A planting contractor with its own workshop needs a driverless, tracked field robot that plants four rows at a time. Its operators lose the short planting season to tractor work, and heavy tractors pack the soil. The robot follows a satellite-guided path over tilled ground, turns at the headland by itself, and is refilled with seed by one person. The workshop builds and repairs it, so a damaged section must come off without scrapping the rest.

It works in dust and strong sun, up to 40 °C, with light showers, and away from mains power all day. Fuel may be carried. It must drive electrically. People approach it to refill, so it must stop from either side and by radio, and stay put on a slope. Work under the raised planter must be safe.

| Need | Target or limit |
|---|---|
| Built per year | 5 |
| Rows | 4, 762 mm apart |
| Seed depth | adjustable, 40 to 50 mm |
| Each row follows the ground | 90 mm up and down |
| Added down force | 0.75 kN a row |
| Seed | 30 litres a row; structure and lift good for 120 kg in all |
| Clearance under raised planter | 130 mm |
| Speed | 4 km/h planting, 8 km/h between fields |
| Supply | 48 V; 6.7 kW mean draw for 1.5 h on stored energy alone |
| Field day | 8 h, of which 6 h planting |
| Slope | 10 % |
| Width (field gate) | 4.2 m |
| Length (trailer) | 3.2 m |
| Working mass (trailer) | 2,300 kg |
| Existing satellite receivers | 5/8-11 thread |

## Design

**What the ground asks of the drives**

I take a working mass of 2,010 kg, or 19.7 kN. Tilled soil resists with perhaps 15 %, 3.0 kN. Four rows add about 0.4 kN each, and a 10 % slope adds 2.0 kN. That makes 6.6 kN uphill and 4.6 kN on the level. At 4 km/h the level pull is 5.1 kW, near the 6.7 kW mean draw once losses and auxiliaries are added.

The worst case for the structure is a skid turn, with a side force of half the load on each track.

**Four short tracks outside the rows**

Two long tracks would need drives of twice the torque, and a belt fixed to the frame would pitch the planter over every ridge. Four short tracks share the pull, and each rocks 12 degrees either way about its own drive axle.

The gauge is 3,300 mm. The belts, 280 wide, then run 367 outside the outer row and 115 inside the next pass's first row. A gauge of 3,048 would centre them between rows, but would put the gearmotors' ends 1,126 from the middle, in the outer rows' shanks.

The axles are only 1,100 apart, so the machine turns easily. Scrub resists with 0.5 x 19.7 x 0.55 = 5.4 kN m, which is 0.8 kN at each belt.

Each track has a 5 kW, 48 V motor with a 20:1 planetary gearbox, rated at 300 N m and 750 N m peak. At the sprocket's radius of 165 mm four of them pull 4 x 300 / 0.165 = 7.3 kN. At 150 rpm the belt runs at 2.6 m/s.

**The planter between the rear tracks**

Toolbar and rows are 1.36 m long. Hung behind the rear belts they would make the machine 3.4 m long. So they sit between the rear tracks, on a toolbar behind the main bar.

A single lift pivot behind the main bar, about 1,000 mm ahead of the openers, would tip the rows by some 17 degrees. Parallel links of 335 mm keep them upright through a 303 mm lift. Two 50/25 cylinders pull on cranks at the lower links. At 140 bar each gives 1,473 mm² x 14 MPa = 20.6 kN. The smallest crank lever is 74 mm, at the bottom, and the lift there is 2 x 20.6 x 74 / (335 x cos 32°) = 10.7 kN. Toolbar, rows and 120 kg of seed weigh about 6.5 kN.

Check valves on the cylinders hold the load if a hose bursts. For work underneath, a 20 mm pin through each hanger catches the lower link.

**A frame that comes apart**

A welded frame would be scrapped by one bent corner. I use sawn tube joined by U-bolts, with few holes in the tubes. The main bar is 180 x 180 x 6. With the whole weight at its middle it would bend with 19.7 x 2.776 / 4 = 13.7 kN m, or about 60 MPa in S235.

The hardest joint is the drive bracket under each track bar. I estimate 7.3 kN on the left rear track, 6.4 of it through the bracket. In a turn this tips the bracket with 6.4 x 0.224 + 3.65 x 0.575 = 3.5 kN m about the edge of the tube's flat. Two M16 U-bolts at 47 kN a leg keep the joint shut up to 4 x 47 x 0.038 = 7.1 kN m. In S355 a leg would yield at 157 x 355 = 56 kN, too near that preload given the scatter of friction. These eight are therefore 23MnB4, hardened to class 8.8.

**Keeping side load out of the gearbox**

The drive axle runs in two 3210 double-row bearings in its own housing, so the gearbox carries torque only. A turn bends the axle with 3.65 x 0.415 + 7.3 x 0.05 = 1.9 kN m, or 155 MPa at 50 mm diameter and about 300 in the fillets, whose fatigue life is still to be worked out. 42CrMo4, bought tempered, yields at about 550 in bar thick enough for the axle's flange.

The sprocket is routed from acetal. Four 18 mm steel sleeves carry the torque into it: 750 / (4 x 0.048) = 3.9 kN each, 9 MPa on the plastic.

**Rows that find their own depth**

Each row floats on 300 mm arms. With the toolbar down and the row planting, the arms lie level and can rise 26 degrees or drop 20. A coil spring would press harder on every rise. An air bag at regulated pressure changes less: near mid-float, 2.6 kN at 100 mm from the pivot gives 0.87 kN at the row.

Double discs open the furrow and gauge wheels under one depth bolt set it. A 40-hole vacuum disc drops the seed. At 4 km/h and 160 mm spacing it turns at about 10 rpm, and its motor reaches 60.

The rear bar, closed at both ends, is also the vacuum manifold.

**Energy for a day**

Six hours at 6.7 kW take 40 kWh. Four packs of 10 kWh at about 160 kg each would bring the machine near 2,400 kg. One pack of sixteen 200 Ah cells, a 7.5 kW petrol generator and a 100 A charger do it instead: 8 h x 5.1 kW + 10.2 kWh = 51 kWh. The generator also runs the vacuum cleaner that serves the meters.

The heavier battery sits on the left and the generator on the right. A weight on the right track bar makes up part of the difference, and two at the rear hold the rear tracks down when the rows press.

**A stop that also cuts the charger**

A contactor at the battery alone would leave the charger feeding the drives. Both sources therefore meet on one block, and two contactors in series lie between it and the fuses. Buttons at both ends of the main bar and the radio open them through a two-channel relay. Spring-applied brakes then close.

**Making five a year**

- Plates are laser-cut and welded; tubes and bars are sawn.
- Hubs, axles, pins and track wheels are turned.
- Only the track frames and weights are worth patterns. The frames are sand-cast A356, twenty a year, with draft and milling stock.
- Meter housings, covers and discs are printed in nylon powder, which needs no mould for their inner ducts.
- Gearmotors, controllers, cylinders, pump, compressor, bearings, belts, opener discs, gauge wheels and closing wheels are bought.

**Lines that must move**

Orange power cables follow the bars to two controller boxes. Air lines and meter leads reach the toolbar in free bows. Each meter's vacuum hose has a bow 300 wide, which pays out as the planter drops. None of these may be tied down.

**Assembly and service**

Main bar, track bars and rear bar come first, then brackets, hubs and tracks, then the lift. Power units, battery and boxes follow. Rows are built on the bench and enter from below, so the machine must be hoisted for them. Before anyone reaches under it, it must be set down on four stands 1 m high. Their 38 mm pegs enter pads under the track bars, ahead of the front axles and behind the rear ones, and the bars bend with about 50 MPa while all four share the weight. Each stand must bear 10 kN, as on an uneven floor two can carry the full weight. A rear one then bends its track bar, at the main bar's edge, with up to 10 x 1.06 = 10.6 kN m, or 170 MPa in S235. Posts no wider than the bars pass 22 mm outside the outer gauge wheels. A row without its lid is 1,020 tall and rolls in from behind, under the rear bar at 1,130. Weights and cables come last. The drive brackets' nuts get 150 N m, and again after the first hours, when the paint has settled. Meter covers and discs come off by thumb screws. The battery lifts out by its lugs.

**Check against the brief**

- Five a year: met; castings need patterns only.
- Rows: met, at 381 and 1,143 either side of the middle.
- Depth: met, 32 to 58 mm.
- Ground following: met, 131 mm up and 103 down.
- Down force: 0.87 kN near mid-float; at both ends of the float, where the bag's effective area differs, to be tested. Hard soil may want more, but the rear tracks would lift from about 1.3 kN a row, so the regulator stops at 3.5 bar.
- Seed: met, 34 litres a box; the lift has 10.7 kN for 6.5. The structure's strength under 120 kg has yet to be calculated.
- Clearance: met, 155 mm under the discs.
- Speed: 9.3 km/h between fields, met. Planting at 4 km/h within 6.7 kW is to be tested.
- Supply: 10.24 / 6.7 = 1.53 h, but only down to an empty battery; to be tested. A reserve above 2 % makes it a miss, so cells of more than 200 Ah are needed, sized for the battery manager's cut-off. With the generator off the meters have no vacuum, so the robot can then drive but not plant.
- Field day: planting at a mean 6.7 kW takes 40 of the 51 kWh, with refuelling, and leaves 5.4 kW for the other two hours; to be tested along with that draw. Two margins are thin. Six hours of planting without a break take 6 x 1.6 = 9.6 of the battery's 10.2 kWh, and charger and vacuum load the generator with about 5.1 / 0.9 + 1.2 = 6.9 of its 7.5 kW, a rating that its maker must confirm for 40 °C.
- Slope: drive torque met straight uphill, 7.3 kN for 6.6. The soil's grip, with the rows' weight and down force off the tracks, isn't shown and must be worked out. A turn there with the planter raised asks 5.0 / 4 + 0.8 = 2.1 kN of each outer track, above the rated 1.8 but within the 4.5 of peak torque. Each motor brake must hold 4 N m; to be tested.
- Width: met, 3.76 m over vacuum and rear weight.
- Length: met, 2.78 m. Mass: met, 2,010 kg.
- Receiver: met, by a threaded stud on the mast.
- Driving itself: receiver, camera and computer are fitted; the guidance software isn't in the model yet.
- Refilling by one person: the rims are 0.98 m up, 90 mm ahead of the rear bar; to be tried with a full bag.
- Stop: both sides and radio are provided; both channels are to be tested with the generator running.
- Safe work underneath: met at rest by the lock pins, if they are used: 6.5 x 311 / (2 x 100) = 10 kN on each, good for 190 in shear. Their bending when the cylinders push down too must be calculated.
- Dust, heat and showers: to be tested. The sunshades are 2 mm aluminium sheet, 6 kg in all, as card wouldn't outlast much rain and the generator's exhaust could set it alight. The generator's ends 35 mm short of the exhaust's mouth; reaching over it, the sheet would carry the heat into the petrol tank that it lies on.

Three more points stay open. On firm ground only the 192 mm between the road wheels lies flat, so pressure there is high until the belt sinks in: 7.3 / (0.192 x 0.28) = 136 kPa. If that packs the soil, the wheels must be spread. The front weight clears the rocking track by only about 6 mm, too little with mud, so its casting must be cut back there. And a row that catches a root bends its opener blade from about 9.2 kN, which the drives would exceed at peak torque, so the controllers cap each at 375 N m while the planter is down: 4 x 375 / 0.165 = 9.1 kN. Downhill the slope adds 2.0 kN, but the soil takes 3.0; uphill 2.5 kN are left for steering. That is less than the 4 x 0.8 = 3.2 kN of a skid turn, so there the planter must be raised to turn; whether it is enough to hold the path while planting is to be tested. On a root that doesn't give, the machine's momentum can still bend the blade, and the row must then come off for repair. Whether the buyer wants a breakaway, which the rows lack, is still to be asked.

design.py (build123d, millimetres) builds the pieces and their assembly, and ends with product, the parts list, where each made piece names the folder of its shop programs. Its other words: bodies: what moves as one, the first standing still; joins: how the copies of a body hold; joints: a tree, each at 0 in the pose drawn; stops: copies that meet at the end of a range; loops: pins that close a linkage; couples: gears, screws, belts and cables; followers: pushed along until they touch; springs: their two ends; cables: drawn only; order: each copy with the way it comes from, and how far; show: about six seconds of the product at work; digs: goes into the ground; yearly: how many are made in a year; spec: the ratings, loads, sizes and flows of such a product; drives: what moves each axis; tools: tool points with their payload. Part 1 of 6:

FILE: design.py
"""Tracked electric toolbar carrier with a four-row vacuum planter. x runs rearward, y to its right, z up."""

import math
from collections import defaultdict

from build123d import *


# ---------------------------------------------------------------- standard parts
PITCH = {3: 0.5, 4: 0.7, 5: 0.8, 6: 1, 8: 1.25, 10: 1.5, 12: 1.75, 16: 2}  # ISO metric coarse
CLEAR = {3: 3.4, 4: 4.5, 5: 5.5, 6: 6.6, 8: 9, 10: 11, 12: 13.5, 16: 17.5}
RELIEF, PIN_THREAD, PIN_HEAD = 4, 24, (24, 7, 2)  # at the M16 end of a pin; its head: flats, hexagon, collar
HEX_BOLT = {6: (10, 4), 8: (13, 5.3), 10: (16, 6.4), 12: (18, 7.5), 16: (24, 10)}  # ISO 4017: flats, head
LOCK_NUT = {6: (10, 5.2, 7), 8: (13, 6.8, 9.2), 12: (18, 10.8, 14.4), 16: (24, 14.8, 19.6)}  # ISO 7040: flats, hexagon, height
THIN_NUT = {12: (18, 6), 16: (24, 8)}  # ISO 4035: flats, height
WASHER = {10: (10.5, 20, 2), 16: (17, 50, 3)}  # ISO 7089 and ISO 7093: bore, outside, thickness
SHIM, INSERT = (16.1, 22, 1.6), (6, 8)  # DIN 988: bore, outside, thickness; heat-set insert M5: outside, length
CLINCH = (8.7, 0.9, 11, 4)  # self-clinching nut M6: shank and its length, body and its height
BORE_CLIP = {40: (42.5, 1.85, 1.75), 52: (55, 2.15, 2)}  # DIN 472, by bore: groove, its width, thickness
CAP_SCREW = {3: (5.5, 2.5), 4: (7, 3), 5: (8.5, 4), 6: (10, 5), 8: (13, 6), 10: (16, 8)}  # ISO 4762: head, key
BEARING = {"3205": (25, 52, 20.6), "DU5090": (50, 90, 40), "3210": (50, 90, 30.2), "5203": (16.3, 40, 44)}  # bore, outside, width
INNER_RING_PROUD, INNER_RING_CORNER = {"5203": 2.5}, {"DU5090": 3.5}  # at each face
PRESS, ALLOY_PRESS = 0.016, 0.035  # by which a bearing's housing is bored small: N7, and P7 in a wheel, which still grips at 70 C and takes a bearing with C3 play

# ---------------------------------------------------------------- frame
MAIN, SMALL, MEDIUM, TUBE_WALL = 180, 100, 130, 6
PLATE = 10
MAIN_LENGTH, MAIN_BOTTOM = 3510, 685
MAIN_Z, MAIN_TOP = MAIN_BOTTOM + MAIN / 2, MAIN_BOTTOM + MAIN
GAUGE = 3300
TRACK_BAR_Y, TRACK_BAR_X = 1388, (-552, 1442)
TRACK_BAR_TOP = MAIN_BOTTOM - PLATE
TRACK_BAR_Z, TRACK_BAR_BOTTOM = TRACK_BAR_TOP - SMALL / 2, TRACK_BAR_TOP - SMALL
CLAMP_SPREAD = 75  # U-bolts each side of a track bar
U_PLAY = 0.2  # between a U-bolt's leg and the tube
REAR_BAR_X, REAR_BAR_LENGTH = 1300, 2 * (TRACK_BAR_Y + CLAMP_SPREAD + 22)
WELD_GAP, TUBE_PLAY = 0.1, 3  # round a piece that is welded into a hole; over a rolled tube, which EN 10219 lets be 0.8 % large and bowed
VACUUM_PORT, VACUUM_PORT_BORE, VACUUM_PORT_LENGTH = 32, 25, 40
ROWS = [762 * (k - 1.5) for k in range(4)]
HOSE_LEFT, HOSE_BOW = 32, (300, 190)  # a meter's hose leaves so far left of its row; width and height of its free bow, which pays out as the planter is lowered
VACUUM_PORTS = [-TRACK_BAR_Y] + [y - HOSE_LEFT + k * HOSE_BOW[0] for y, k in zip(ROWS, (1, -1, 1, -1))] + [250]  # on the rear bar, for the hoses and the relief valve
VACUUM_SENSOR_Y = -250
STOP_BOX, STOP_BOX_Z, STOP_BOX_SCREWS = 72, 770, 44
STAND_PAD, STAND_HOLE, STAND_X = (70, 80, 20), 40, (-444, 1150)  # under each track bar, beyond both axles and outside the rows

# ---------------------------------------------------------------- track drive; v runs outward from the belt's middle
AXLES, AXLE_Z = {"front": -262, "rear": 838}, 415
RATIO = 20
UPRIGHT_V, UPRIGHT = -170, 20  # the drive bracket's inboard face, and its thickness
HUB_V = UPRIGHT_V + UPRIGHT
TRACK_BAR_V = TRACK_BAR_Y - GAUGE / 2
UPRIGHT_LENGTH, GUSSET_X, GUSSET = 220, 79, PLATE
BRACKET_THREAD, BRACKET_T = 16, 12  # U-bolts of class 8.8 with nuts of class 05, tightened to 150 N m, and the plate that they draw up
BRACKET_BOLTS, BRACKET_EDGE = 108, 1.5 * BRACKET_THREAD  # a socket on their nuts clears the gussets' welds
BRACKET_LENGTH = 2 * (BRACKET_BOLTS + BRACKET_EDGE)
GUSSET_LENGTH, GUSSET_DEPTH = 160, 100  # it runs on under the track bar past the inner legs of the U-bolts
BRACKET_TOP = TRACK_BAR_BOTTOM - BRACKET_T - AXLE_Z
HUB_FLANGE, HUB_FLANGE_T, HUB_D, HUB_BOLTS, HUB_END_V = 162, 12, 110, 140, -40  # a straight key reaches the screws past the axle's flange
HUB_BEARINGS_V, SEAL = (-155, -80), (65, 80, 8)  # 3210 bearings and a DIN 3760 lip seal
HUB_SHOULDER_V = HUB_BEARINGS_V[1] + BEARING["3210"][2]
SHANK, SHANK_V, KEY, KEYWAY, KEY_DEPTH, KEY_V = 38, -240, (10, 8, 63), 9.97, 5, -204  # DIN 6885 key, tight in its P9 keyway, for the gearbox's hollow shaft
AXLE_FLANGE, AXLE_FLANGE_V, AXLE_PILOT, AXLE_COLLAR, AXLE_FILLETS = 122, -27, 62, 58, (4, 3)  # a skid turn bends it with 1.9 kN m: 160 MPa, 300 in the fillets
FRAME_BEARING_V = 38  # a preset double-row wheel bearing, which takes the side load of a turn
MOTOR_D, MOTOR_FINS, GEARBOX_LENGTH, MOTOR_LENGTH = 180, 60, 118, 110

# ---------------------------------------------------------------- track unit; places are (x, z) from the drive axle
SPROCKET_R, SPROCKET_T, SPROCKET_TEETH, SPROCKET_BOLTS, SPROCKET_RING = 165, 25, 18, 96, 3
DRIVE_SLEEVE, DRIVE_SLEEVE_SUNK = 18, 3  # four steel sleeves, sunk in the axle's flange, bear on the plastic with 9 MPa at 750 N m
IDLER_R, ROAD_R, WHEEL_WIDTH, WHEEL_V = 120, 90, 44, 98
FRONT_IDLER, REAR_IDLER, ROAD_WHEELS = (-375, -206), (267, -243), [(-163, -295), (29, -295)]
WHEEL_AXLE, IDLER_HOLE, TENSION_FLATS, TENSION_FLATS_V = 32, 25, 36, (-70, -50)
BELT_WIDTH, BELT_T, TREAD, LUG, BELT_PITCHES = 280, 12, 17.5, 20, 39
FRAME_V, FRAME_T, BOSS_T, FRAME_HUB, FRAME_HUB_V, FRAME_DRAFT = 48, 42, 44, 124, 84, 3
FRAME_PANEL = 6  # sunk into the outer face; the inner face is plain
CAP_SCREWS, CAP_T, FRAME_BORE = 107, 16, 72
ECCENTRIC, THROW, THROW_ANGLE, ECCENTRIC_RIM, ECCENTRIC_PLAY = 84, 20, 75, 3, 0.3  # its rim and the axle's collar keep it in the frame while the clamp is open
CLAMP_EAR, CLAMP_SLIT, CLAMP_SCREW_R, CLAMP_HEADING = 52, 12, 62, 30  # the screw's head looks out over the frame's arm
ECCENTRIC_AT = (FRONT_IDLER[0] + THROW * math.cos(math.radians(THROW_ANGLE)), FRONT_IDLER[1] + THROW * math.sin(math.radians(THROW_ANGLE)))
CLAMP_AT = Location(ECCENTRIC_AT, CLAMP_HEADING)
TENSION_RANGE = [-23, 131]  # the idler moves 39 mm, from the fully stretched belt until it meets the upper run
ROCK = 12
ANCHOR, SWIVEL, ROD_V = (-60, -100), (140, -150), -48  # the sprung rod
ROD_SPAN = math.dist(ANCHOR, SWIVEL)
ROD_END, ROD_LENGTH, ROD_SEAT, ROD_SLEEVE, SWIVEL_BLOCK, SWIVEL_T, SWIVEL_POST = 64, 330, 6, 20, 44, 20, 35
ROD_SPRING = {"wire": 4.5, "outer": 42, "active_coils": 8, "free_length": 148}
ROD_SPRING_LENGTH = ROD_SPAN - ROD_END - ROD_SEAT - SWIVEL_T / 2

# ---------------------------------------------------------------- planter lift
LIFT_Y, LIFT_X, LINK, LINK_SPREAD, LINK_T, LINK_WIDTH = 900, 136, 335, 318, 20, 44
LIFT_RANGE = [-32, 22]
TOOLBAR_X, TOOLBAR_Z, TOOLBAR_LENGTH, TOOLBAR_WALL = LIFT_X + LINK, 645, 2590, 10
LINK_Z = (TOOLBAR_Z - LINK_SPREAD / 2, TOOLBAR_Z + LINK_SPREAD / 2)
PIN, BUSH, PIVOT_HUB, FORK = 20, 25, 45, 62  # FORK: between the cheeks of a pivot
BUSH_BORE = PIN + 0.08  # pressing it in closes it to 20.03, which leaves 0.09 round the plated pin
CRADLE_WIDTH, CRADLE_BOLTS, CRADLE_FRONT, CRESCENT_BOLT = 100, 68, -MAIN / 2 - TUBE_PLAY - PLATE, (28, 168)
CRADLE_EDGE, CRADLE_SLOT_PLAY = 24, 0.5  # of its back beyond the U-bolts; round that edge in the hangers
LOCK_PIN, LOCK_PIN_PARKED = (115, -19), (-75, 8)  # from the lower pivot: the raised link comes to rest on a pin in the first hole
LOCK_CLIP, LOCK_CLIP_AT = 4, FORK + 2 * PLATE + 2.5  # its wire, and its place under the pin's head
TILT_SENSOR, TILT_SENSOR_X, TILT_SENSOR_SCREWS = (64, 36, 20), 130, 50  # on the left upper link
CYLINDER_FOOT, CRANK, CLEVIS = (-165, 600), (13, 87), 45
CYLINDER_EYE = (LIFT_X + CRANK[0], LINK_Z[0] + CRANK[1])
CYLINDER_SPAN, CYLINDER_BORE, CYLINDER_ROD, CYLINDER_BARREL = math.dist(CYLINDER_FOOT, CYLINDER_EYE), 50, 25, 212
CYLINDER_STROKE = 80  # it bottoms at both ends of the lift
CYLINDER_PORTS, CYLINDER_PORT_FACE = (62, CYLINDER_BARREL - 22), 56

# ---------------------------------------------------------------- row unit; places are (x, z) from the shank's lower pivot but for seed box and cleaners
HEAD_X = TOOLBAR_X + MEDIUM / 2
HEAD_WIDTH, HEAD_BOLTS, HEAD_TOP = 300, 128, 167
NOSE = 38  # from a pivot to the plate that stops its arm
ARM, ARM_SPREAD, ARM_WIDTH, DROOP, RISE = 300, 170, 44, 20, 26
ARM_X, ARM_Z = HEAD_X + PLATE + NOSE, 595
SHANK_AT = (ARM_X + ARM * math.cos(math.radians(DROOP)), ARM_Z - ARM * math.sin(math.radians(DROOP)))
SHANK_HALF, SHANK_T, ARM_Y, ARM_TIE, ARM_TIE_D = 68, 6, 69, 215, 25
BAG_AT, BAG_TOP, BAG_D, BAG_WALL, BAG_PLATE = 100, ARM_Z + 156, 125, 4, (90, 12)
BAG_TILT = (DROOP + RISE) / 2  # of its seat, at either end of the float; 2.6 kN at 3.5 bar give the row 0.9 kN
FLOOR_Z, DECK_Z = 20, 274
OPENER, OPENER_R, OPENER_V, OPENER_PINCH, OPENER_HUB = (286, -272), 190, 5, 50, 15  # the shims bring both edges together where they enter the soil
FIRMING_POINT, RACE = 8, 22  # thickness; width of a bought wheel's inner ring
GAUGE_WHEEL, GAUGE_R, GAUGE_DISH, GAUGE_TILT, GAUGE_LEAN = (331, -217), 203, 50, 7.5, 245  # planting 45 deep; the lip wipes the disc at the soil
GAUGE_PIVOT, GAUGE_ARM_Y, GAUGE_ARM_T, GAUGE_HANG = (532, -60), 42, 12, 6  # lifted, the arms hang so many degrees lower
GAUGE_PAD, GAUGE_PAD_R, ROCKER, ROCKER_SLOT = (376, -66), 14, (110, 22, 30), (-76, -18)  # ROCKER: length, height, horns
DEPTH_BOLT_Z, DEPTH_STEP = GAUGE_PAD[1] + GAUGE_PAD_R + ROCKER[1] + 80, 5  # under its head; a notch of the scale is 6.4 mm of depth, from 32 to 58
CLOSING_PIVOT, CLOSING_WHEEL, CLOSING_R, CLOSING_CAMBER, CLOSING_RANGE, CLOSING_SPRING_X = (566, -160), (750, -287), 150, 15, 15, 660
CLOSING_SPRING = {"wire": 6, "outer": 46, "active_coils": 10, "free_length": 160}  # 20 N/mm
CLOSING_SET, CLOSING_SPRING_LENGTH, SPIGOT = 20, 136, (8, 25, 12)  # its bolt is in by 0 to 42: 190 to 640 N on the wheels; SPIGOT: flange, nose, socket
CLEANER, CLEANER_R, CLEANER_TILT, CLEANER_LEAN, CLEANER_TEETH = (-340, -282), 125, 30, 220, 16  # the tips meet over the row and skim 5 mm
CLEANER_PIVOT, CLEANER_SLANT, CLEANER_HOLES = (-58, -100), 240, {55: -2.5, 80: 2.5, 105: 0}  # radius of each hole, and the turn that it gives: 12 mm up or down
CLEANER_BOLTS = (16.5, 12.2)  # holes for the pivot and for the bolt that sets the height
STUB, SPIGOT_SOCKET = 30, 12.5
STUBS = {"Opener stub": (20, OPENER_V), "Gauge stub": (32, GAUGE_TILT), "Closing stub": (45, CLOSING_CAMBER), "Cleaner stub": (44, CLEANER_TILT)}  # length, mitre
METER, METER_R, METER_WALL, SEED_CIRCLE, SEED_HOLES, DISC_Z = (140, 150), 100, 4, 164, 40, (11, 14)
METER_BACK, METER_FRONT, METER_INLET, METER_OUTLET, METER_FLANGE = -40, 16.2, -65, 80, 100
METER_HOOKS, METER_LATCHES = [(108, 150), (108, 210)], [(114, 42), (114, -20)]  # radius and angle of the cover's lugs
LOUVRES, LOUVRE, LOUVRE_PITCH, LOUVRE_FOOT = 18, 3, 5, (-31, 26)  # 2,800 mm2 let the air in, so that under 3 m/s rises in the seed tube
GATE_Z, GATE_T, GATE_TRAVEL, GATE_FELT, DRAIN, DRAIN_AT = (-42, 2), 1.5, 54, (-111, -95), 30, (-72, -14)
CHUTE, CHUTE_Z, CHUTE_END, SINGULATOR = 50, (-36, -4), -20, (60, 74, 88, 102)
CHANNEL, CHANNEL_ARC, FELT = 20, (10, 240), 3
SEED_TUBE, SEED_TUBE_WALL, SEED_TUBE_SLANT, SEED_TUBE_LEGS, SEED_TUBE_BEND = 22, 2, 25, (55, 438), 90
SEED_SENSOR, SEED_WINDOW, SENSOR_LEAD_AT = 50, 12, (215, 48)  # down the slanted leg; the hole that it looks through; its lead's hole in the floor
HOPPER_X, HOPPER_TOP, HOPPER_FOOT, HOPPER_UPRIGHT, HOPPER_FUNNEL, HOPPER_T, HOPPER_SCREWS = 75, (506, 366), (160, 116), 110, 164, 2, (124, 96)
METER_SCREWS = [(METER_INLET - 42, -9.5), (METER_INLET + 42, -9.5), (METER_INLET, 49)]  # (x, y) from the meter's middle, on both sides of the gate

# ---------------------------------------------------------------- battery, enclosures and what else rides on the frame
RAIL_T, RAIL_HEIGHT, RAIL_REACH = 5, 51, 58  # RAIL_REACH: from a rail's U-bolt to the middle of its top flange
RAIL_TOP = MAIN_TOP + RAIL_HEIGHT
RAILS = {"Battery rail": (-113, 250), "Generator rail": (-170, 360)}
BATTERY, BATTERY_AT, BATTERY_T, TRAY_T, TRAY_WALL = (330, 865, 360), (80, -1007.5), 4, 4, 70
BATTERY_Z = RAIL_TOP + TRAY_T
BATTERY_RAILS_Y, BATTERY_LID, BATTERY_LID_SCREWS = (-1230, -720), 46, 260
CELL, CELLS, CELL_POSTS, LINER = (319, 47, 239), 16, 220, 1
CELL_PITCH, CELL_FLOOR = CELL[1] + LINER, BATTERY_T + LINER
CELL_PAD, CELL_RAIL, CELL_RAIL_SCREWS = (10, 7), 20, (-300, 0, 300)  # the pad free and fitted
STACK = CELLS * CELL_PITCH
STACK_Y = BATTERY[1] / 2 - BATTERY_T - CELL_PAD[1] - STACK / 2
BATTERY_GLANDS, BATTERY_PLUG = [(-25, 162), (50, 162)], (-85, 150)  # (x, z) from the middle of the case's foot
BREATHER, BATTERY_LUGS_X, BATTERY_LUG_T = (0, 290), 135, 8  # in the far end; the lugs lie under the end bars
PACK_GEAR = {"Contactor": ((60, 60, 66), (28, 275)), "Main fuse": ((110, 40, 36), (-80, 275)), "Battery manager": ((170, 80, 24), (20, 85))}  # size, place
POST, POST_HEIGHT, POST_FOOT, END_BAR_Z = 25, 233, 12, 1120
POST_Z = BATTERY_Z + POST_FOOT
POST_X, POST_Y = BATTERY[0] / 2 + 2 * TRAY_T + POST / 2, BATTERY[1] / 2 - POST / 2
END_BAR, KNOBS_Y = 2 * POST_X + 24, (-135, 105)
BOX_T, DOOR, LID_PLAY = 2, 26, 1.5
LID_LIFT = 2 * BOX_T  # from a rim to the outside of the lid on it
CONTROL_BOX, CONTROL_BOX_Z, CONTROL_BOX_SCREWS = (900, 300, 142), 980, (960, 1090)
CONTROL_BOX_X = BATTERY_AT[0] - POST_X - POST / 2
# in the control box, places are (y, z) from its middle
CONTROL_GEAR = [("Supply block", ((150, 90, 80), (-325, 95))), *[("Drive contactor", ((60, 60, 66), (y, 110))) for y in (-198, -120)], ("Fuse block", ((246, 90, 80), (55, 95))),
                ("Safety relay", ((136, 70, 44), (-159, 0))), *[("Converter", ((170, 110, 45), (y, -25))) for y in (-320, 5)], ("Computer", ((170, 120, 55), (267, 80))), ("Radio", ((80, 60, 30), (372, -58)))]
GEAR = {name: size for name, (size, _) in [*CONTROL_GEAR, *PACK_GEAR.items()]}
PORT_DEPTH, WAY_PITCH = CONTROL_BOX[2] / 2 - 8, 50  # the heavy cables run so far from the back, over the low units, each from a socket of its own
BOARD, BOARD_HOLES, BOARD_AT, BOARD_STANDOFF = (110, 80), (100, 70), (153, -55), 10
CONTROL_PORTS, CONTROL_END_PORTS = [-375, -325, -45, 5, -150, -275], [-112, -62, -12, 45, 100]  # grommets in the floor and in the far end, packed with duct seal round the cables
TERMINALS = {name: (18 * (k - 2), -33) for k, name in enumerate(["supply", "permit", "safe", "raise", "lower"])}  # on the relay board
GROMMET, GASKET = 40, (12, 3)
KEY_SWITCH, KEY_SWITCH_AT = 22, -98  # in the control box's floor
MOTOR_BOX, MOTOR_BOX_AT, MOTOR_BOX_FEET = (885, 230, 122), (732, 1346, 850), 780
CONTROLLER, CONTROLLERS_X, MOTOR_PORTS = (190, 170, 52), (-260, 260), [-90, -30, 30, 90]
HOOD, FAN, FILTER = (175, 180, 62), 120, 10
GEAR_SCREWS = 24  # a unit's two tapped holes lie so far inside its length
PLUG_AT, PLUG, PLUG_FOOT = (-214, 952), (104, 70, 33), 3
WHIP_MAST, WHIP_FOOT, WHIP_TIP, MAST_SOCKET = 28, 1520, 2280, 60
DECK_X, DECK_Y, DECK_BOLTS_Y, APRON_Y, APRON_FOOT = (-122, 215), (-545, 90), (-515, 60), (-480, -190), 660
CHARGER, PUMP_AT, GNSS_AT, GNSS_MAST, GNSS_FOOT = (130, 270, 220), (135, -275), (135, -10), 60, 1372
GENERATOR, GENERATOR_AT, GENERATOR_FEET = (510, 630, 512), (95, 1015), (440, 490)
GENERATOR_ROOF = [(-215, 470), (-35, 508), (205, 478)]
SHADE_T, SHADE_BEND, BATTEN, BATTEN_SIZE = 2, 12, 28, (300, 44)
WEIGHT_T, WEIGHT_JAW, WEIGHT_BOLT, WEIGHT_RECESS, FRONT_WEIGHT_X, REAR_WEIGHT_X = 42, 186, (30, 63), 8, -450, 1510
TOW_EYE_X, WEIGHT_NOTCH = -535, (WEIGHT_JAW / 2 - 2, -14)
OUTRIGGER, HANGER_X, HANGER_Y = 263, (1385, 1560), 1533
HANGER_Z = TRACK_BAR_BOTTOM + MAIN / 2
VACUUM_AT, VACUUM_FEET = (1790, -1735, 485), (170, 90)


# ================================================================ features that many pieces share
def polar(radius, degrees, centre=(0, 0)):
    return centre[0] + radius * math.cos(math.radians(degrees)), centre[1] + radius * math.sin(math.radians(degrees))


def swing(point, centre, degrees):
    x, y = point[0] - centre[0], point[1] - centre[1]
    return polar(math.hypot(x, y), math.degrees(math.atan2(y, x)) + degrees, centre)


def circle_of(diameter, count, start=0):
    return [polar(diameter / 2, start + 360 * k / count) for k in range(count)]


def corners(x, y):
    return [(i * x / 2, j * y / 2) for i in (-1, 1) for j in (-1, 1)]


def spin(profile, mode=Mode.ADD, on=Plane.XY):
    """Revolves a profile of (radius, z) about the normal of a plane."""
    with BuildSketch(Plane(on.origin, on.x_dir, -on.y_dir)) as sketch:
        Polygon(*profile, align=None)
    revolve(sketch.sketch, Axis(on.origin, on.z_dir), mode=mode)


def turn(outside, bore=(), edge=0.5):
    """A turned body from steps (diameter, from, to), with its outer corners chamfered."""
    ring = [(d / 2, z) for d, *span in outside for z in span]
    ring += [(d / 2, z) for d, *span in bore for z in span][::-1] or [(0, ring[-1][1]), (0, ring[0][1])]
    profile = []
    for before, at, after in zip(ring[-1:] + ring, ring, ring[1:] + ring[:1]):
        a, b = Vector(before) - Vector(at), Vector(after) - Vector(at)
        if edge and at[0] and b.cross(a).Z > 0 and min(a.length, b.length) > 2.4 * edge:
            profile += [tuple(Vector(at) + way.normalized() * edge)[:2] for way in (a, b)]
        else:
            profile.append(at)
    spin(profile)


def rod(d, start, end, at=(0, 0), on=Plane.XY, mode=Mode.ADD):
    with BuildSketch(on.offset(start)) as sketch:
        with Locations(at):
            Circle(d / 2)
    extrude(sketch.sketch, end - start, mode=mode)


def drill(d, points, start=-400, end=400, on=Plane.XY):
    with BuildSketch(on.offset(start)) as sketch:
        with Locations(*points):
            Circle(d / 2)
    extrude(sketch.sketch, end - start, mode=Mode.SUBTRACT)


def tap(d, depth, at, way):
    """A blind tapped hole: the thread at its major diameter, then the tap drill and its point."""
    core, floor = (d - PITCH[d]) / 2, depth + 3 * PITCH[d]
    spin([(0, 0), (d / 2, 0), (d / 2, depth), (core, depth), (core, floor), (0, floor + 0.6 * core)], Mode.SUBTRACT, Plane(at, z_dir=way))


def relief(shoulder):
    """The groove in which an M16 thread ends."""
    spin([(6.4, shoulder), (9, shoulder), (9, shoulder + RELIEF), (6.4, shoulder + RELIEF)], Mode.SUBTRACT)


def flats(across, start, end):
    """Mills a hexagon on a turned collar; a corner points to +y."""
    with BuildSketch(Plane.XY.offset(start)) as sketch:
        Circle(across)
        RegularPolygon(across / 2, 6, major_radius=False, rotation=30, mode=Mode.SUBTRACT)
    extrude(sketch.sketch, end - start, mode=Mode.SUBTRACT)


def block(x, y, z, radius=0, mode=Mode.ADD):
    """A block between two values on each axis, its upright edges rounded."""
    with BuildSketch(Plane.XY.offset(z[0])) as sketch:
        with Locations((sum(x) / 2, sum(y) / 2)):
            RectangleRounded(x[1] - x[0], y[1] - y[0], radius) if radius else Rectangle(x[1] - x[0], y[1] - y[0])
    extrude(sketch.sketch, z[1] - z[0], mode=mode)


def outline(points, radius=0):
    """A face through corners (x, y) or (x, y, its own radius)."""
    with BuildSketch() as sketch:
        Polygon(*[p[:2] for p in points], align=None)
        for p in points:
            if r := p[2] if len(p) > 2 else radius:
                fillet(sketch.vertices().sort_by_distance((*p[:2], 0))[0], r)
    return sketch.sketch


def tangents(a, ra, b, rb):
    """Where the tangent on the left of the way from circle a to circle b touches each."""
    angle = math.degrees(math.atan2(b[1] - a[1], b[0] - a[0]) + math.acos((ra - rb) / math.dist(a, b)))
    return polar(ra, angle, a), polar(rb, angle, b)


def link(a, ra, b, rb):
    """A face round two circles."""
    (p, q), (r, s) = tangents(a, ra, b, rb), tangents(b, rb, a, ra)
    way = math.degrees(math.atan2(b[1] - a[1], b[0] - a[0]))
    with BuildSketch() as sketch:
        with BuildLine():
            Line(s, r)
            ThreePointArc(r, polar(rb, way, b), q)
            Line(q, p)
            ThreePointArc(p, polar(-ra, way, a), s)
        make_face()
    return sketch.sketch


def strip(points, thickness, radius=None):
    """The section of bent sheet: its thickness lies left of the line through the points."""
    radius, line = radius or thickness, [Vector(p) for p in points]
    left = [Vector(0, 0, 1).cross(b - a).normalized() for a, b in zip(line, line[1:])]
    near, far = [], []
    for p, a, b in zip(line, left[:1] + left, left + left[-1:]):
        turning = a.cross(b).Z
        radii = (0, 0) if abs(turning) < 1e-9 else (radius + thickness, radius) if turning > 0 else (radius, radius + thickness)
        near.append((p.X, p.Y, radii[0]))
        far.append((*tuple(p + (a + b) * (thickness / (1 + a.dot(b))))[:2], radii[1]))
    return outline(near + far[::-1])


def tray(length, width, height, t):
    """A floor on z = 0 with four walls folded up; the long walls close the corners."""
    for on, span, run in ((Plane.XZ, length, width), (Plane.YZ, width, length)):
        extrude(on * strip([(-span / 2, height), (-span / 2, 0), (span / 2, 0), (span / 2, height)], t), run / 2 - 2 * t - 0.5, both=True)
    for s in (-1, 1):
        block((-length / 2, length / 2), sorted((s * width / 2, s * (width / 2 - t))), (3 * t, height))
        block(sorted((s * length / 2, s * (length / 2 - t))), (-width / 2 + t + 0.4, width / 2 - t - 0.4), (3 * t, height))


def tube(width, height, length, wall=TUBE_WALL):
    """Square or rectangular tube along z, about the origin."""
    with BuildSketch() as sketch:
        RectangleRounded(width, height, 2 * wall)
        RectangleRounded(width - 2 * wall, height - 2 * wall, wall, mode=Mode.SUBTRACT)
    extrude(sketch.sketch, length / 2, both=True)


def legs(size, d):
    """From a tube's middle to a leg of its U-bolt."""
    return size / 2 + U_PLAY + d / 2


def hexagon(flats, height):
    with BuildSketch() as sketch:
        RegularPolygon(flats / 2, 6, major_radius=False)
    extrude(sketch.sketch, height)
    corner, rise = flats * 0.58, flats * 0.062
    spin([(0, 0), (flats / 2, 0), (corner, rise), (corner, height - rise), (flats / 2, height), (0, height)], Mode.INTERSECT)


def shank(d, length):
    lead = min(0.6, 0.12 * d)
    spin([(0, 0), (d / 2, 0), (d / 2, lead - length), (d / 2 - lead, -length), (0, -length)])


# ================================================================ standard parts
def make_hex_bolt(d, length):
    with BuildPart() as part:
        hexagon(*HEX_BOLT[d])
        shank(d, length)
    return part.part


def make_cap_screw(d, length):
    head, key = CAP_SCREW[d]
    with BuildPart() as part:
        spin([(0, 0), (head / 2, 0), (head / 2, 0.9 * d), (head / 2 - 0.09 * d, d), (0, d)])
        shank(d, length)
        with BuildSketch(Plane.XY.offset(d)):
            RegularPolygon(key / 2, 6, major_radius=False)
        extrude(amount=-0.55 * d, mode=Mode.SUBTRACT)
    return part.part


def make_lock_nut(d):
    flats, height, top = LOCK_NUT[d]
    with BuildPart() as part:
        hexagon(flats, height)
        spin([(0, height), (0.47 * flats, height), (0.47 * flats, top - 0.07 * flats), (0.4 * flats, top), (0, top)])
        drill(d, [(0, 0)])
    return part.part


def make_thin_nut(d):
    with BuildPart() as part:
        hexagon(*THIN_NUT[d])
        drill(d, [(0, 0)])
    return part.part


def make_thumb_screw(d, length, collar):
    """DIN 464 on its collar, or DIN 653 without one."""
    with BuildPart() as part:
        with BuildSketch(Plane.XY.offset(collar)):
            Circle(2 * d)
            with PolarLocations(2 * d, 12):
                Circle(0.15 * d, mode=Mode.SUBTRACT)
        extrude(amount=0.8 * d)
        if collar:
            rod(2 * d, 0, collar)
        shank(d, length)
    return part.part


def make_ring(bore, outside, thickness):
    with BuildPart() as part:
        turn([(outside, 0, thickness)], [(bore, 0, thickness)], 0)
    return part.part


def make_insert():
    with BuildPart() as part:
        turn([(INSERT[0], -INSERT[1], 0)], [(5, -INSERT[1], 0)], 0)
    return part.part


def make_clinch_nut():
    shank_d, sunk, body, height = CLINCH
    with BuildPart() as part:
        turn([(shank_d, -sunk, 0), (body, 0, height)], [(6, -sunk, height)], 0)
    return part.part


def make_bearing_ring(size, outer):
    bore, outside, width = BEARING[size]
    parting, low, corner = bore + 0.32 * (outside - bore), INNER_RING_PROUD.get(size, 0), INNER_RING_CORNER.get(size)
    high = width - low
    with BuildPart() as part:
        if outer:
            turn([(outside, low, high)], [(parting + 0.2, low, low + 0.3), (parting + 0.1, low + 0.3, high - 0.3), (parting + 0.2, high - 0.3, high)], 0.3)
            for z in (low, high - 0.3):
                drill(outside - 0.25 * (outside - bore), [(0, 0)], z, z + 0.3)  # the seals lie below the faces
        else:
            turn([(parting, 0, width)], [(bore, 0, width)], 0)
            if corner:
                chamfer(part.edges().filter_by(GeomType.CIRCLE).group_by(SortBy.RADIUS)[0], corner)
    return part.part


def u_bolt_sizes(d, size, grip):
    """Half span, bend radius and leg length on the centre line, and the thread's length."""
    return legs(size, d), 12.5 + d / 2, d / 2 + grip + LOCK_NUT[d][2] + 5, LOCK_NUT[d][2] + 15


def make_u_bolt(d, size, grip):
    """The crown's middle is the origin, the legs point to +z."""
    half, bend, leg, _ = u_bolt_sizes(d, size, grip)
    with BuildPart() as part:
        with BuildLine(Plane.XZ):
            FilletPolyline((-half, leg), (-half, 0), (half, 0), (half, leg), radius=bend)
        with BuildSketch(Plane.XY.offset(leg)):
            with Locations((-half, 0)):
                Circle(d / 2)
        sweep()
    return part.part


# thread, tube across the legs, and what lies between crown and nut
U_BOLTS = {"Main U-bolt": (16, MAIN, MAIN + PLATE), "Track bar U-bolt": (12, SMALL, SMALL + PLATE), "Deck U-bolt": (12, MAIN, MAIN + 5), "Row U-bolt": (16, MAIN, MEDIUM + PLATE),
           "Bracket U-bolt": (BRACKET_THREAD, SMALL, SMALL + BRACKET_T)}


# ================================================================ frame
def make_main_bar():
    """Lies along z; its y is up."""
    with BuildPart() as part:
        tube(MAIN, MAIN, MAIN_LENGTH)
        end = MAIN_LENGTH / 2 - STOP_BOX / 2
        drill(5, [(STOP_BOX_Z - MAIN_Z + k * STOP_BOX_SCREWS / 2, s * end) for s in (-1, 1) for k in (-1, 1)], 0, MAIN, Plane.YZ)
    return part.part


def make_track_bar():
    with BuildPart() as part:
        tube(SMALL, SMALL, TRACK_BAR_X[1] - TRACK_BAR_X[0])
    return part.part


def make_tow_eye():
    """Its straight edge, on x = 0, is welded to the track bar."""
    with BuildPart() as part:
        extrude(outline([(0, -36, 0), (48, -30, 26), (48, 30, 26), (0, 36, 0)]), PLATE)
        drill(26, [(23, 0)])
    return part.part


def make_stand_pad():
    """Welded under a track bar; the peg of a workshop stand enters its hole."""
    x, y, z = STAND_PAD
    with BuildPart() as part:
        block((-x / 2, x / 2), (-y / 2, y / 2), (0, z))
        drill(STAND_HOLE, [(0, 0)])
    return part.part


def make_rear_bar():
    """Closed at both ends, it is the vacuum manifold too."""
    with BuildPart() as part:
        tube(SMALL, SMALL, REAR_BAR_LENGTH)
        drill(VACUUM_PORT_BORE, [(-y, 0) for y in VACUUM_PORTS], 0, SMALL, Plane.ZX)
        drill(12, [(-VACUUM_SENSOR_Y, 0)], 0, SMALL, Plane.ZX)
    return part.part


def make_rear_bar_cap():
    with BuildPart() as part:
        half = SMALL / 2
        block((-half - 10, half + 10), (TUBE_WALL / 2 - half, half + 10), (0, 5), 1.5 * TUBE_WALL)
    return part.part


def make_vacuum_port():
    with BuildPart() as part:
        turn([(VACUUM_PORT, 0, VACUUM_PORT_LENGTH)], [(VACUUM_PORT_BORE, 0, VACUUM_PORT_LENGTH)], 0)
    return part.part


def make_vacuum_valve():
    """Lets air into the manifold at the vacuum that its knob sets; its split collar clamps on a port."""
    with BuildPart() as part:
        turn([(44, -22, 0), (60, 0, 50), (16, 50, 58), (36, 58, 70)], edge=1)
        drill(VACUUM_PORT, [(0, 0)], -22, 0)
        drill(VACUUM_PORT_BORE, [(0, 0)], 0, 12)
        with BuildSketch(Plane.XY.offset(20)):
            with PolarLocations(30, 8):
                Rectangle(8, 12)
        extrude(amount=22, mode=Mode.SUBTRACT)
    return part.part


def make_vacuum_sensor():
    with BuildPart() as part:
        hexagon(22, 9)
        turn([(12, -10, 0), (21, 0, 45), (12, 45, 58)])
    return part.part


def clamp_plate(size, d):
    half = legs(size, d)
    with BuildPart() as part:
        block((-half - 1.5 * d, half + 1.5 * d), (-CLAMP_SPREAD - 22, CLAMP_SPREAD + 22), (0, PLATE), 10)
        drill(CLEAR[d], corners(2 * half, 2 * CLAMP_SPREAD))
    return part.part


def make_main_clamp_plate():
    return clamp_plate(MAIN, 16)


def make_rear_clamp_plate():
    return clamp_plate(SMALL, 12)


# ================================================================ track drive
def make_bracket_top():
    """Its y runs outward from the track bar's middle."""
    half = legs(SMALL, BRACKET_THREAD)
    with BuildPart() as part:
        block((-BRACKET_LENGTH / 2, BRACKET_LENGTH / 2), (-half - BRACKET_EDGE, HUB_V - TRACK_BAR_V + 4), (0, BRACKET_T), 8)
        drill(CLEAR[BRACKET_THREAD], corners(2 * BRACKET_BOLTS, 2 * half))
    return part.part


def make_bracket_upright():
    half = UPRIGHT_LENGTH / 2
    with BuildPart() as part:
        extrude(outline([(-half, BRACKET_TOP, 0), (-half, ANCHOR[1] - 28), (0, ANCHOR[1] - 28), (half, -50), (half, BRACKET_TOP, 0)], 30), UPRIGHT)
        drill(BEARING["3210"][1], [(0, 0)])
        drill(CLEAR[10], circle_of(HUB_BOLTS, 4, 45))
        drill(CLEAR[16], [ANCHOR])
    return part.part


def make_bracket_gusset():
    with BuildPart() as part:
        extrude(outline([(12, 0), (GUSSET_LENGTH, 0), (GUSSET_LENGTH, -16), (10, -GUSSET_DEPTH), (0, -GUSSET_DEPTH), (0, -12)]), GUSSET)
    return part.part


def make_hub_housing():
    with BuildPart() as part:
        turn([(HUB_FLANGE, HUB_V, HUB_V + HUB_FLANGE_T), (HUB_D, HUB_V + HUB_FLANGE_T, HUB_END_V)], [(BEARING["3210"][1] - PRESS, HUB_V, HUB_SHOULDER_V), (SEAL[1], HUB_SHOULDER_V, HUB_END_V)], 0.8)
        drill(CLEAR[10], circle_of(HUB_BOLTS, 4, 45))
    return part.part


SPINDLE_END_V, SPINDLE_WASHER = FRAME_BEARING_V + BEARING["DU5090"][2], 8
CIRCLIP = (47, 2.15, 2)  # DIN 471 for a shaft of 50: groove, its width, thickness


def make_drive_axle():
    seat, first, face = BEARING["3210"][0], HUB_BEARINGS_V[0], -SPROCKET_T / 2
    with BuildPart() as part:
        turn([(SHANK - 0.03, SHANK_V, UPRIGHT_V + 2), (seat + 0.01, UPRIGHT_V + 2, AXLE_FLANGE_V), (AXLE_FLANGE, AXLE_FLANGE_V, face), (AXLE_PILOT, face, FRAME_BEARING_V), (seat, FRAME_BEARING_V, SPINDLE_END_V - 0.5)], edge=0.8)
        for v, radius in zip((AXLE_FLANGE_V, FRAME_BEARING_V), AXLE_FILLETS):
            fillet(part.edges().filter_by_position(Axis.Z, v, v).filter_by(GeomType.CIRCLE).sort_by(SortBy.RADIUS)[0], radius)
        spin([(CIRCLIP[0] / 2, first), (seat, first), (seat, first - CIRCLIP[1]), (CIRCLIP[0] / 2, first - CIRCLIP[1])], Mode.SUBTRACT)
        with BuildSketch(Plane.YZ.offset(SHANK / 2 - KEY_DEPTH)):
            with Locations((0, KEY_V)):
                SlotOverall(KEY[2], KEYWAY, rotation=90)
        extrude(amount=KEY[1], mode=Mode.SUBTRACT)
        drill(8, circle_of(SPROCKET_BOLTS, 4, 45))
        drill(DRIVE_SLEEVE, circle_of(SPROCKET_BOLTS, 4, 45), face - DRIVE_SLEEVE_SUNK, face)
        tap(12, 24, (0, 0, SPINDLE_END_V - 0.5), (0, 0, -1))
    return part.part


def make_key():
    with BuildPart() as part:
        with BuildSketch(Plane.YZ.offset(SHANK / 2 - KEY_DEPTH)):
            SlotOverall(KEY[2], KEY[0], rotation=90)
        extrude(amount=KEY[1])
    return part.part


def make_circlip():
    with BuildPart() as part:
        turn([(CIRCLIP[0] + 10, -CIRCLIP[2], 0)], [(CIRCLIP[0], -CIRCLIP[2], 0)], 0)
        block((0, 40), (-2, 2), (-3, 1), mode=Mode.SUBTRACT)
    return part.part


def make_lip_seal():
    with BuildPart() as part:
        bore, outside, width = SEAL
        spin([(bore / 2, 1), (bore / 2, 2.5), (bore / 2 + 1.5, width), (outside / 2, width), (outside / 2, 0), (outside / 2 - 2, 0), (outside / 2 - 2, width - 2), (bore / 2 + 3, width - 2), (bore / 2 + 2, 1)])
    return part.part


def make_hub_spacer():
    length = HUB_BEARINGS_V[1] - HUB_BEARINGS_V[0] - BEARING["3210"][2]
    with BuildPart() as part:
        turn([(AXLE_COLLAR, 0, length)], [(BEARING["3210"][0] + 0.5, 0, length)])
    return part.part


def make_seal_sleeve():
    """The seal runs on it, and it bridges the axle's fillet between bearing and flange."""
    bore, r, corner = BEARING["3210"][0] / 2 - 0.01, SEAL[0] / 2, AXLE_FILLETS[0] + 0.5
    with BuildPart() as part:
        spin([(bore, HUB_SHOULDER_V + 0.5), (bore + 0.5, HUB_SHOULDER_V), (r - 1.5, HUB_SHOULDER_V), (r, HUB_SHOULDER_V + 1.5), (r, AXLE_FLANGE_V), (bore + corner, AXLE_FLANGE_V), (bore, AXLE_FLANGE_V - corner)])
    return part.part


def make_spindle_washer():
    """It clamps the bearing's inner ring on the face beyond its chamfer, and stands clear of the axle's end."""
    with BuildPart() as part:
        turn([(AXLE_PILOT, 0, SPINDLE_WASHER)], [(13, 0, SPINDLE_WASHER)])
    return part.part


def make_gearbox_housing():
    """z = 0 is the face on the drive bracket."""
    with BuildPart() as part:
        turn([(96, -42, -14), (HUB_FLANGE, -14, 0), (BEARING["3210"][1], 0, HUB_BEARINGS_V[0] - UPRIGHT_V)], [(80, -42, -36), (56.2, -36, -26.05), (68.1, -26.05, -13.95), (56.2, -13.95, 0), (78, 0, HUB_BEARINGS_V[0] - UPRIGHT_V)], 0.8)
        drill(10, circle_of(HUB_BOLTS, 4, 45), -14, 0)
    return part.part


def make_gearbox_output():
    """Planet carrier and hollow shaft; the collar is the bearing that locates it."""
    with BuildPart() as part:
        turn([(90, -98, -78), (56, -78, -26), (68, -26, -14), (56, -14, 2)], [(20.4, -98, -80), (SHANK, -74, 2)])
        block((0, SHANK / 2 + 3.3), (-KEY[0] / 2, KEY[0] / 2), (-74, 2), mode=Mode.SUBTRACT)
    return part.part


def make_motor_housing():
    front, back, r = -GEARBOX_LENGTH, -GEARBOX_LENGTH - MOTOR_LENGTH, MOTOR_D / 2
    with BuildPart() as part:
        spin([(46, -42), (56, -42), (56, -78), (59, -78), (59, -86), (66, -90), (66, -106), (r - 10, front), (r - 10, back + 30), (r - 16, back + 14), (r - 34, back + 6), (0, back + 6),
              (0, back + 10), (r - 36, back + 10), (r - 15, back + 32), (r - 15, front - 2), (10.1, front - 2), (10.1, front + 12), (46, front + 12)])
        with BuildSketch(Plane.XZ.offset(-2), mode=Mode.PRIVATE) as fin:
            Polygon((r - 12, front), (r, front), (r, back + 30), (r - 12, back + 30), align=None)
        with BuildSketch(Plane.XZ.offset(-2), mode=Mode.PRIVATE) as rib:
            Polygon((r - 12, back + 28), (r - 1, back + 28), (r - 7, back + 10), (r - 26, back), (34, back), (34, back + 8), (r - 35, back + 8), align=None)
        for face, count in ((fin, MOTOR_FINS), (rib, MOTOR_FINS // 2)):
            blade = extrude(face.sketch, 4, mode=Mode.PRIVATE)
            with PolarLocations(0, count):
                add(blade)
        rod(26, r - 14, r + 12, (0, back + 24), Plane.YZ)  # cable outlet
        block((-r - 1, 2 - r), (-8, 8), (front - 68, front - 14))  # type plate
    return part.part


def make_motor_stator():
    front = -GEARBOX_LENGTH - 8
    with BuildPart() as part:
        turn([(132, front - 62, front - 54), (MOTOR_D - 30, front - 54, front - 8), (132, front - 8, front)], [(96, front - 62, front)], 0)
    return part.part


def make_motor_rotor():
    """Magnet drum, shaft and sun wheel."""
    front = -GEARBOX_LENGTH - 16
    with BuildPart() as part:
        turn([(20, front - 76, front - 46), (94, front - 46, front), (20, front, -82)])
    return part.part


def make_motor_brake():
    back = -GEARBOX_LENGTH - MOTOR_LENGTH + 10
    with BuildPart() as part:
        turn([(100, back, back + 26)], [(20.2, back, back + 26)])
    return part.part

# ================================================================ track unit
def make_sprocket():
    root = SPROCKET_R - LUG - 4
    with BuildPart() as part:
        with BuildSketch():
            Circle(SPROCKET_R - 0.2)
            with PolarLocations(0, SPROCKET_TEETH, 90):
                add(outline([(root, -9.5, 4), (SPROCKET_R + 5, -17.5), (SPROCKET_R + 5, 17.5), (root, 9.5, 4)]), mode=Mode.SUBTRACT)
        extrude(amount=SPROCKET_T)
        with BuildSketch() as windows:
            Circle(root - 19)
            Circle(AXLE_FLANGE / 2 + 9, mode=Mode.SUBTRACT)
            for angle in (45, 135):
                Rectangle(2 * root, 34, rotation=angle, mode=Mode.SUBTRACT)
            fillet(windows.vertices(), 13)
        extrude(amount=SPROCKET_T, mode=Mode.SUBTRACT)
        drill(AXLE_PILOT + 0.3, [(0, 0)])
        drill(DRIVE_SLEEVE, circle_of(SPROCKET_BOLTS, 4, 45))
    return part.part


def make_drive_sleeve():
    """It takes the screw's whole preload, so none is lost as the plastic creeps."""
    length = DRIVE_SLEEVE_SUNK + SPROCKET_T
    with BuildPart() as part:
        turn([(DRIVE_SLEEVE - 0.04, 0, length)], [(CLEAR[8], 0, length)])
    return part.part


def make_sprocket_ring():
    """Ties the drive sleeves' ends, and keeps the sprocket on them."""
    with BuildPart() as part:
        rod(SPROCKET_BOLTS + 22, 0, SPROCKET_RING)
        drill(AXLE_PILOT + 1, [(0, 0)])
        drill(CLEAR[8], circle_of(SPROCKET_BOLTS, 4, 45))
    return part.part


def belt_runs():
    """The belt's inner face, clockwise: for each wheel (centre, radius, angle at which the belt comes on, angle that it wraps, straight run after it)."""
    wheels = [((0, 0), SPROCKET_R), (REAR_IDLER, IDLER_R), (ROAD_WHEELS[1], ROAD_R), (ROAD_WHEELS[0], ROAD_R), (FRONT_IDLER, IDLER_R)]
    touch = [tangents(*a, *b) for a, b in zip(wheels, wheels[1:] + wheels[:1])]
    normal = [math.degrees(math.atan2(p[1] - c[1], p[0] - c[0])) for (c, _), (p, _) in zip(wheels, touch)]
    return [(c, r, normal[k - 1], (normal[k - 1] - normal[k]) % 360, math.dist(*touch[k])) for k, (c, r) in enumerate(wheels)]


def on_belt(distance):
    """The place on the belt's inner face so far clockwise from the top of the sprocket; its y points outward."""
    runs = belt_runs()
    distance = (distance + math.radians(runs[0][2] - 90) * SPROCKET_R) % BELT_LENGTH
    for centre, r, start, wrap, run in runs:
        angle = start - min(math.degrees(distance / r), wrap)
        distance -= math.radians(wrap) * r
        if distance <= run + 1e-6:
            return Location(polar(max(distance, 0), angle - 90, polar(r, angle, centre)), angle - 90)
        distance -= run


BELT_LENGTH = sum(math.radians(wrap) * r + run for _, r, _, wrap, run in belt_runs())


def belt_block(foot, top, low, high, middle=0):
    """A tapered block on the belt: (length, width) at its foot and at its top."""
    with BuildPart() as part:
        for (length, width), height in ((foot, low), (top, high)):
            with BuildSketch(Plane.ZX.offset(height)):
                with Locations((middle, 0)):
                    Rectangle(width, length)
        loft()
    return part.part


def make_track_belt():
    pitch, crown = BELT_LENGTH / BELT_PITCHES, BELT_T + TREAD
    shoulders = [belt_block((42, 106), (24, 76), BELT_T - 4, crown, s * 85) for s in (-1, 1)]
    middle = belt_block((36, 58), (20, 42), BELT_T - 4, crown - 2)
    lugs = [belt_block((27, 40), (15, 32), 2, -LUG)] + [belt_block((32, 24), (18, 16), 2, -LUG, s * 62) for s in (-1, 1)]
    with BuildPart() as part:
        with BuildSketch():
            for lift, mode in ((BELT_T, Mode.ADD), (0, Mode.SUBTRACT)):
                with BuildLine():
                    runs = belt_runs()
                    for (c, r, start, wrap, _), (c2, r2, start2, _, _) in zip(runs, runs[1:] + runs[:1]):
                        ThreePointArc(*[polar(r + lift, start - wrap * k / 2, c) for k in range(3)])
                        Line(polar(r + lift, start - wrap, c), polar(r2 + lift, start2, c2))
                make_face(mode=mode)
        extrude(amount=BELT_WIDTH / 2, both=True)
        add([on_belt(k * pitch) * b for k in range(BELT_PITCHES) for b in shoulders + lugs] + [on_belt((k + 0.5) * pitch) * middle for k in range(BELT_PITCHES)], clean=False)
    return part.part


FRAME_NOSE, FRAME_TAIL, BEAM_FRONT, BEAM_REAR = (-240, -112), (208, -106), (-290, -178), (140, -212)
WHEEL_BOSSES, FRAME_CLAMPING = [REAR_IDLER, *ROAD_WHEELS], [(-160, -74), (143, -73), (-65, -195)]  # holes that hold it on the mill


def frame_casting(stock=0.0):
    """The left track frame as cast, parted at z = 0, with stock on the faces that are milled."""
    with BuildPart() as part:
        arms = [((0, 0), 52, FRAME_NOSE, 30), ((0, 0), 51, FRAME_TAIL, 29), ((FRAME_NOSE[0] + 4, FRAME_NOSE[1] - 4), 22, (FRONT_IDLER[0] + 49, FRONT_IDLER[1] - 3), 27)]
        beams = [(BEAM_FRONT, 23, BEAM_REAR, 23), ((BEAM_REAR[0] - 6, BEAM_REAR[1]), 19, REAR_IDLER, 22), (FRAME_TAIL, 22, REAR_IDLER, 20), ((152, -95), 23, (138, -200), 19)]
        for bar in arms + beams + [((wx, -208), 24, (wx, wz), 26) for wx, wz in ROAD_WHEELS]:
            extrude(link(*bar), FRAME_T / 2, both=True, taper=FRAME_DRAFT)
        for panel in (((-95, -44), 27, (-228, -106), 16), ((96, -49), 25, (190, -97), 15), ((-225, -182), 8, (95, -208), 8)):
            with BuildPart(mode=Mode.SUBTRACT) as sunk:
                extrude(Pos(0, 0, FRAME_T / 2) * link(*panel), FRAME_PANEL, dir=(0, 0, -1), taper=12)
                fillet(sunk.edges().group_by(Axis.Z)[0], 4)
        for s in (-1, 1):
            with BuildSketch():
                with Locations(*WHEEL_BOSSES):
                    Circle(31)
                with Locations(SWIVEL):
                    Circle(32)
                with Locations(ECCENTRIC_AT):
                    Circle(ECCENTRIC / 2 + 14)
                with Locations(CLAMP_AT * Pos(0, CLAMP_SCREW_R - 14)):
                    RectangleRounded(CLAMP_EAR, 64, 8)
            extrude(amount=BOSS_T / 2 + stock, dir=(0, 0, s), taper=FRAME_DRAFT / 2)
            with BuildSketch():
                Circle(FRAME_HUB / 2 + 1)
            extrude(amount=(FRAME_HUB_V - FRAME_V if s > 0 else BOSS_T / 2) + stock, dir=(0, 0, s), taper=FRAME_DRAFT / 2)
        for d, at in ((FRAME_BORE, (0, 0)), (ECCENTRIC, ECCENTRIC_AT)):  # both large bores are cast small
            spin([(0, -50), (d / 2 - 4, -50), (d / 2 - 7, 0), (d / 2 - 4, 50), (0, 50)], Mode.SUBTRACT, Plane((*at, 0)))
    return part.part


def make_track_frame_left():
    top, ear = FRAME_HUB_V - FRAME_V, Plane(CLAMP_AT)
    along_screw = Plane(ear.origin, ear.y_dir, ear.x_dir)
    with BuildPart() as part:
        add(frame_casting())
        drill(BEARING["DU5090"][1] - PRESS, [(0, 0)], FRAME_BEARING_V - FRAME_V)
        drill(FRAME_BORE, [(0, 0)])
        drill(CLEAR[6], FRAME_CLAMPING)
        drill(WHEEL_AXLE, WHEEL_BOSSES)
        drill(SWIVEL_POST, [SWIVEL])
        drill(ECCENTRIC, [ECCENTRIC_AT])
        with BuildSketch(ear):
            Rectangle(CLAMP_SLIT, 100, align=(Align.CENTER, Align.MIN))
            with Locations((CLAMP_EAR / 2 - 2, CLAMP_SCREW_R - 14)):  # seat of the clamp screw
                RectangleRounded(20, 60, CLAMP_SLIT / 2, align=Align.MIN)
        extrude(amount=BOSS_T, both=True, mode=Mode.SUBTRACT)
        drill(CLEAR[10], [(CLAMP_SCREW_R, 0)], 0, 30, along_screw)
        drill(10, [(CLAMP_SCREW_R, 0)], -40, 0, along_screw)
        for at in circle_of(CAP_SCREWS, 3, 0):
            tap(5, 12, (*at, top), (0, 0, -1))
    return part.part


def make_track_frame_right():
    with BuildPart() as part:
        add(mirror(make_track_frame_left(), Plane.XY, mode=Mode.PRIVATE))
    return part.part


def make_hub_cap():
    """z = 0 is its face on the frame; the spigot holds the bearing's outer ring."""
    spigot = SPINDLE_END_V - FRAME_HUB_V
    with BuildPart() as part:
        seat, r = BEARING["DU5090"][1] / 2 - 0.05, FRAME_HUB / 2
        spin([(0, CAP_T - 5), (seat - 6, CAP_T - 5), (seat - 6, spigot), (seat - 0.5, spigot), (seat, spigot + 0.5), (seat, 0), (r, 0), (r, CAP_T - 4), (r - 4, CAP_T), (0, CAP_T)])
        drill(CLEAR[5], circle_of(CAP_SCREWS, 3))
        drill(10, circle_of(CAP_SCREWS, 3), CAP_T - 6)
    return part.part


def make_eccentric():
    with BuildPart() as part:
        turn([(ECCENTRIC - 0.05, -BOSS_T / 2 - ECCENTRIC_PLAY, BOSS_T / 2), (ECCENTRIC + 4, BOSS_T / 2, BOSS_T / 2 + ECCENTRIC_RIM)], edge=0.8)
        drill(WHEEL_AXLE, [(THROW, 0)])
    return part.part


WHEEL_SEAT_V = WHEEL_V - BEARING["3205"][2] / 2
WHEEL_AXLE_END = WHEEL_SEAT_V + BEARING["3205"][2] - 0.5
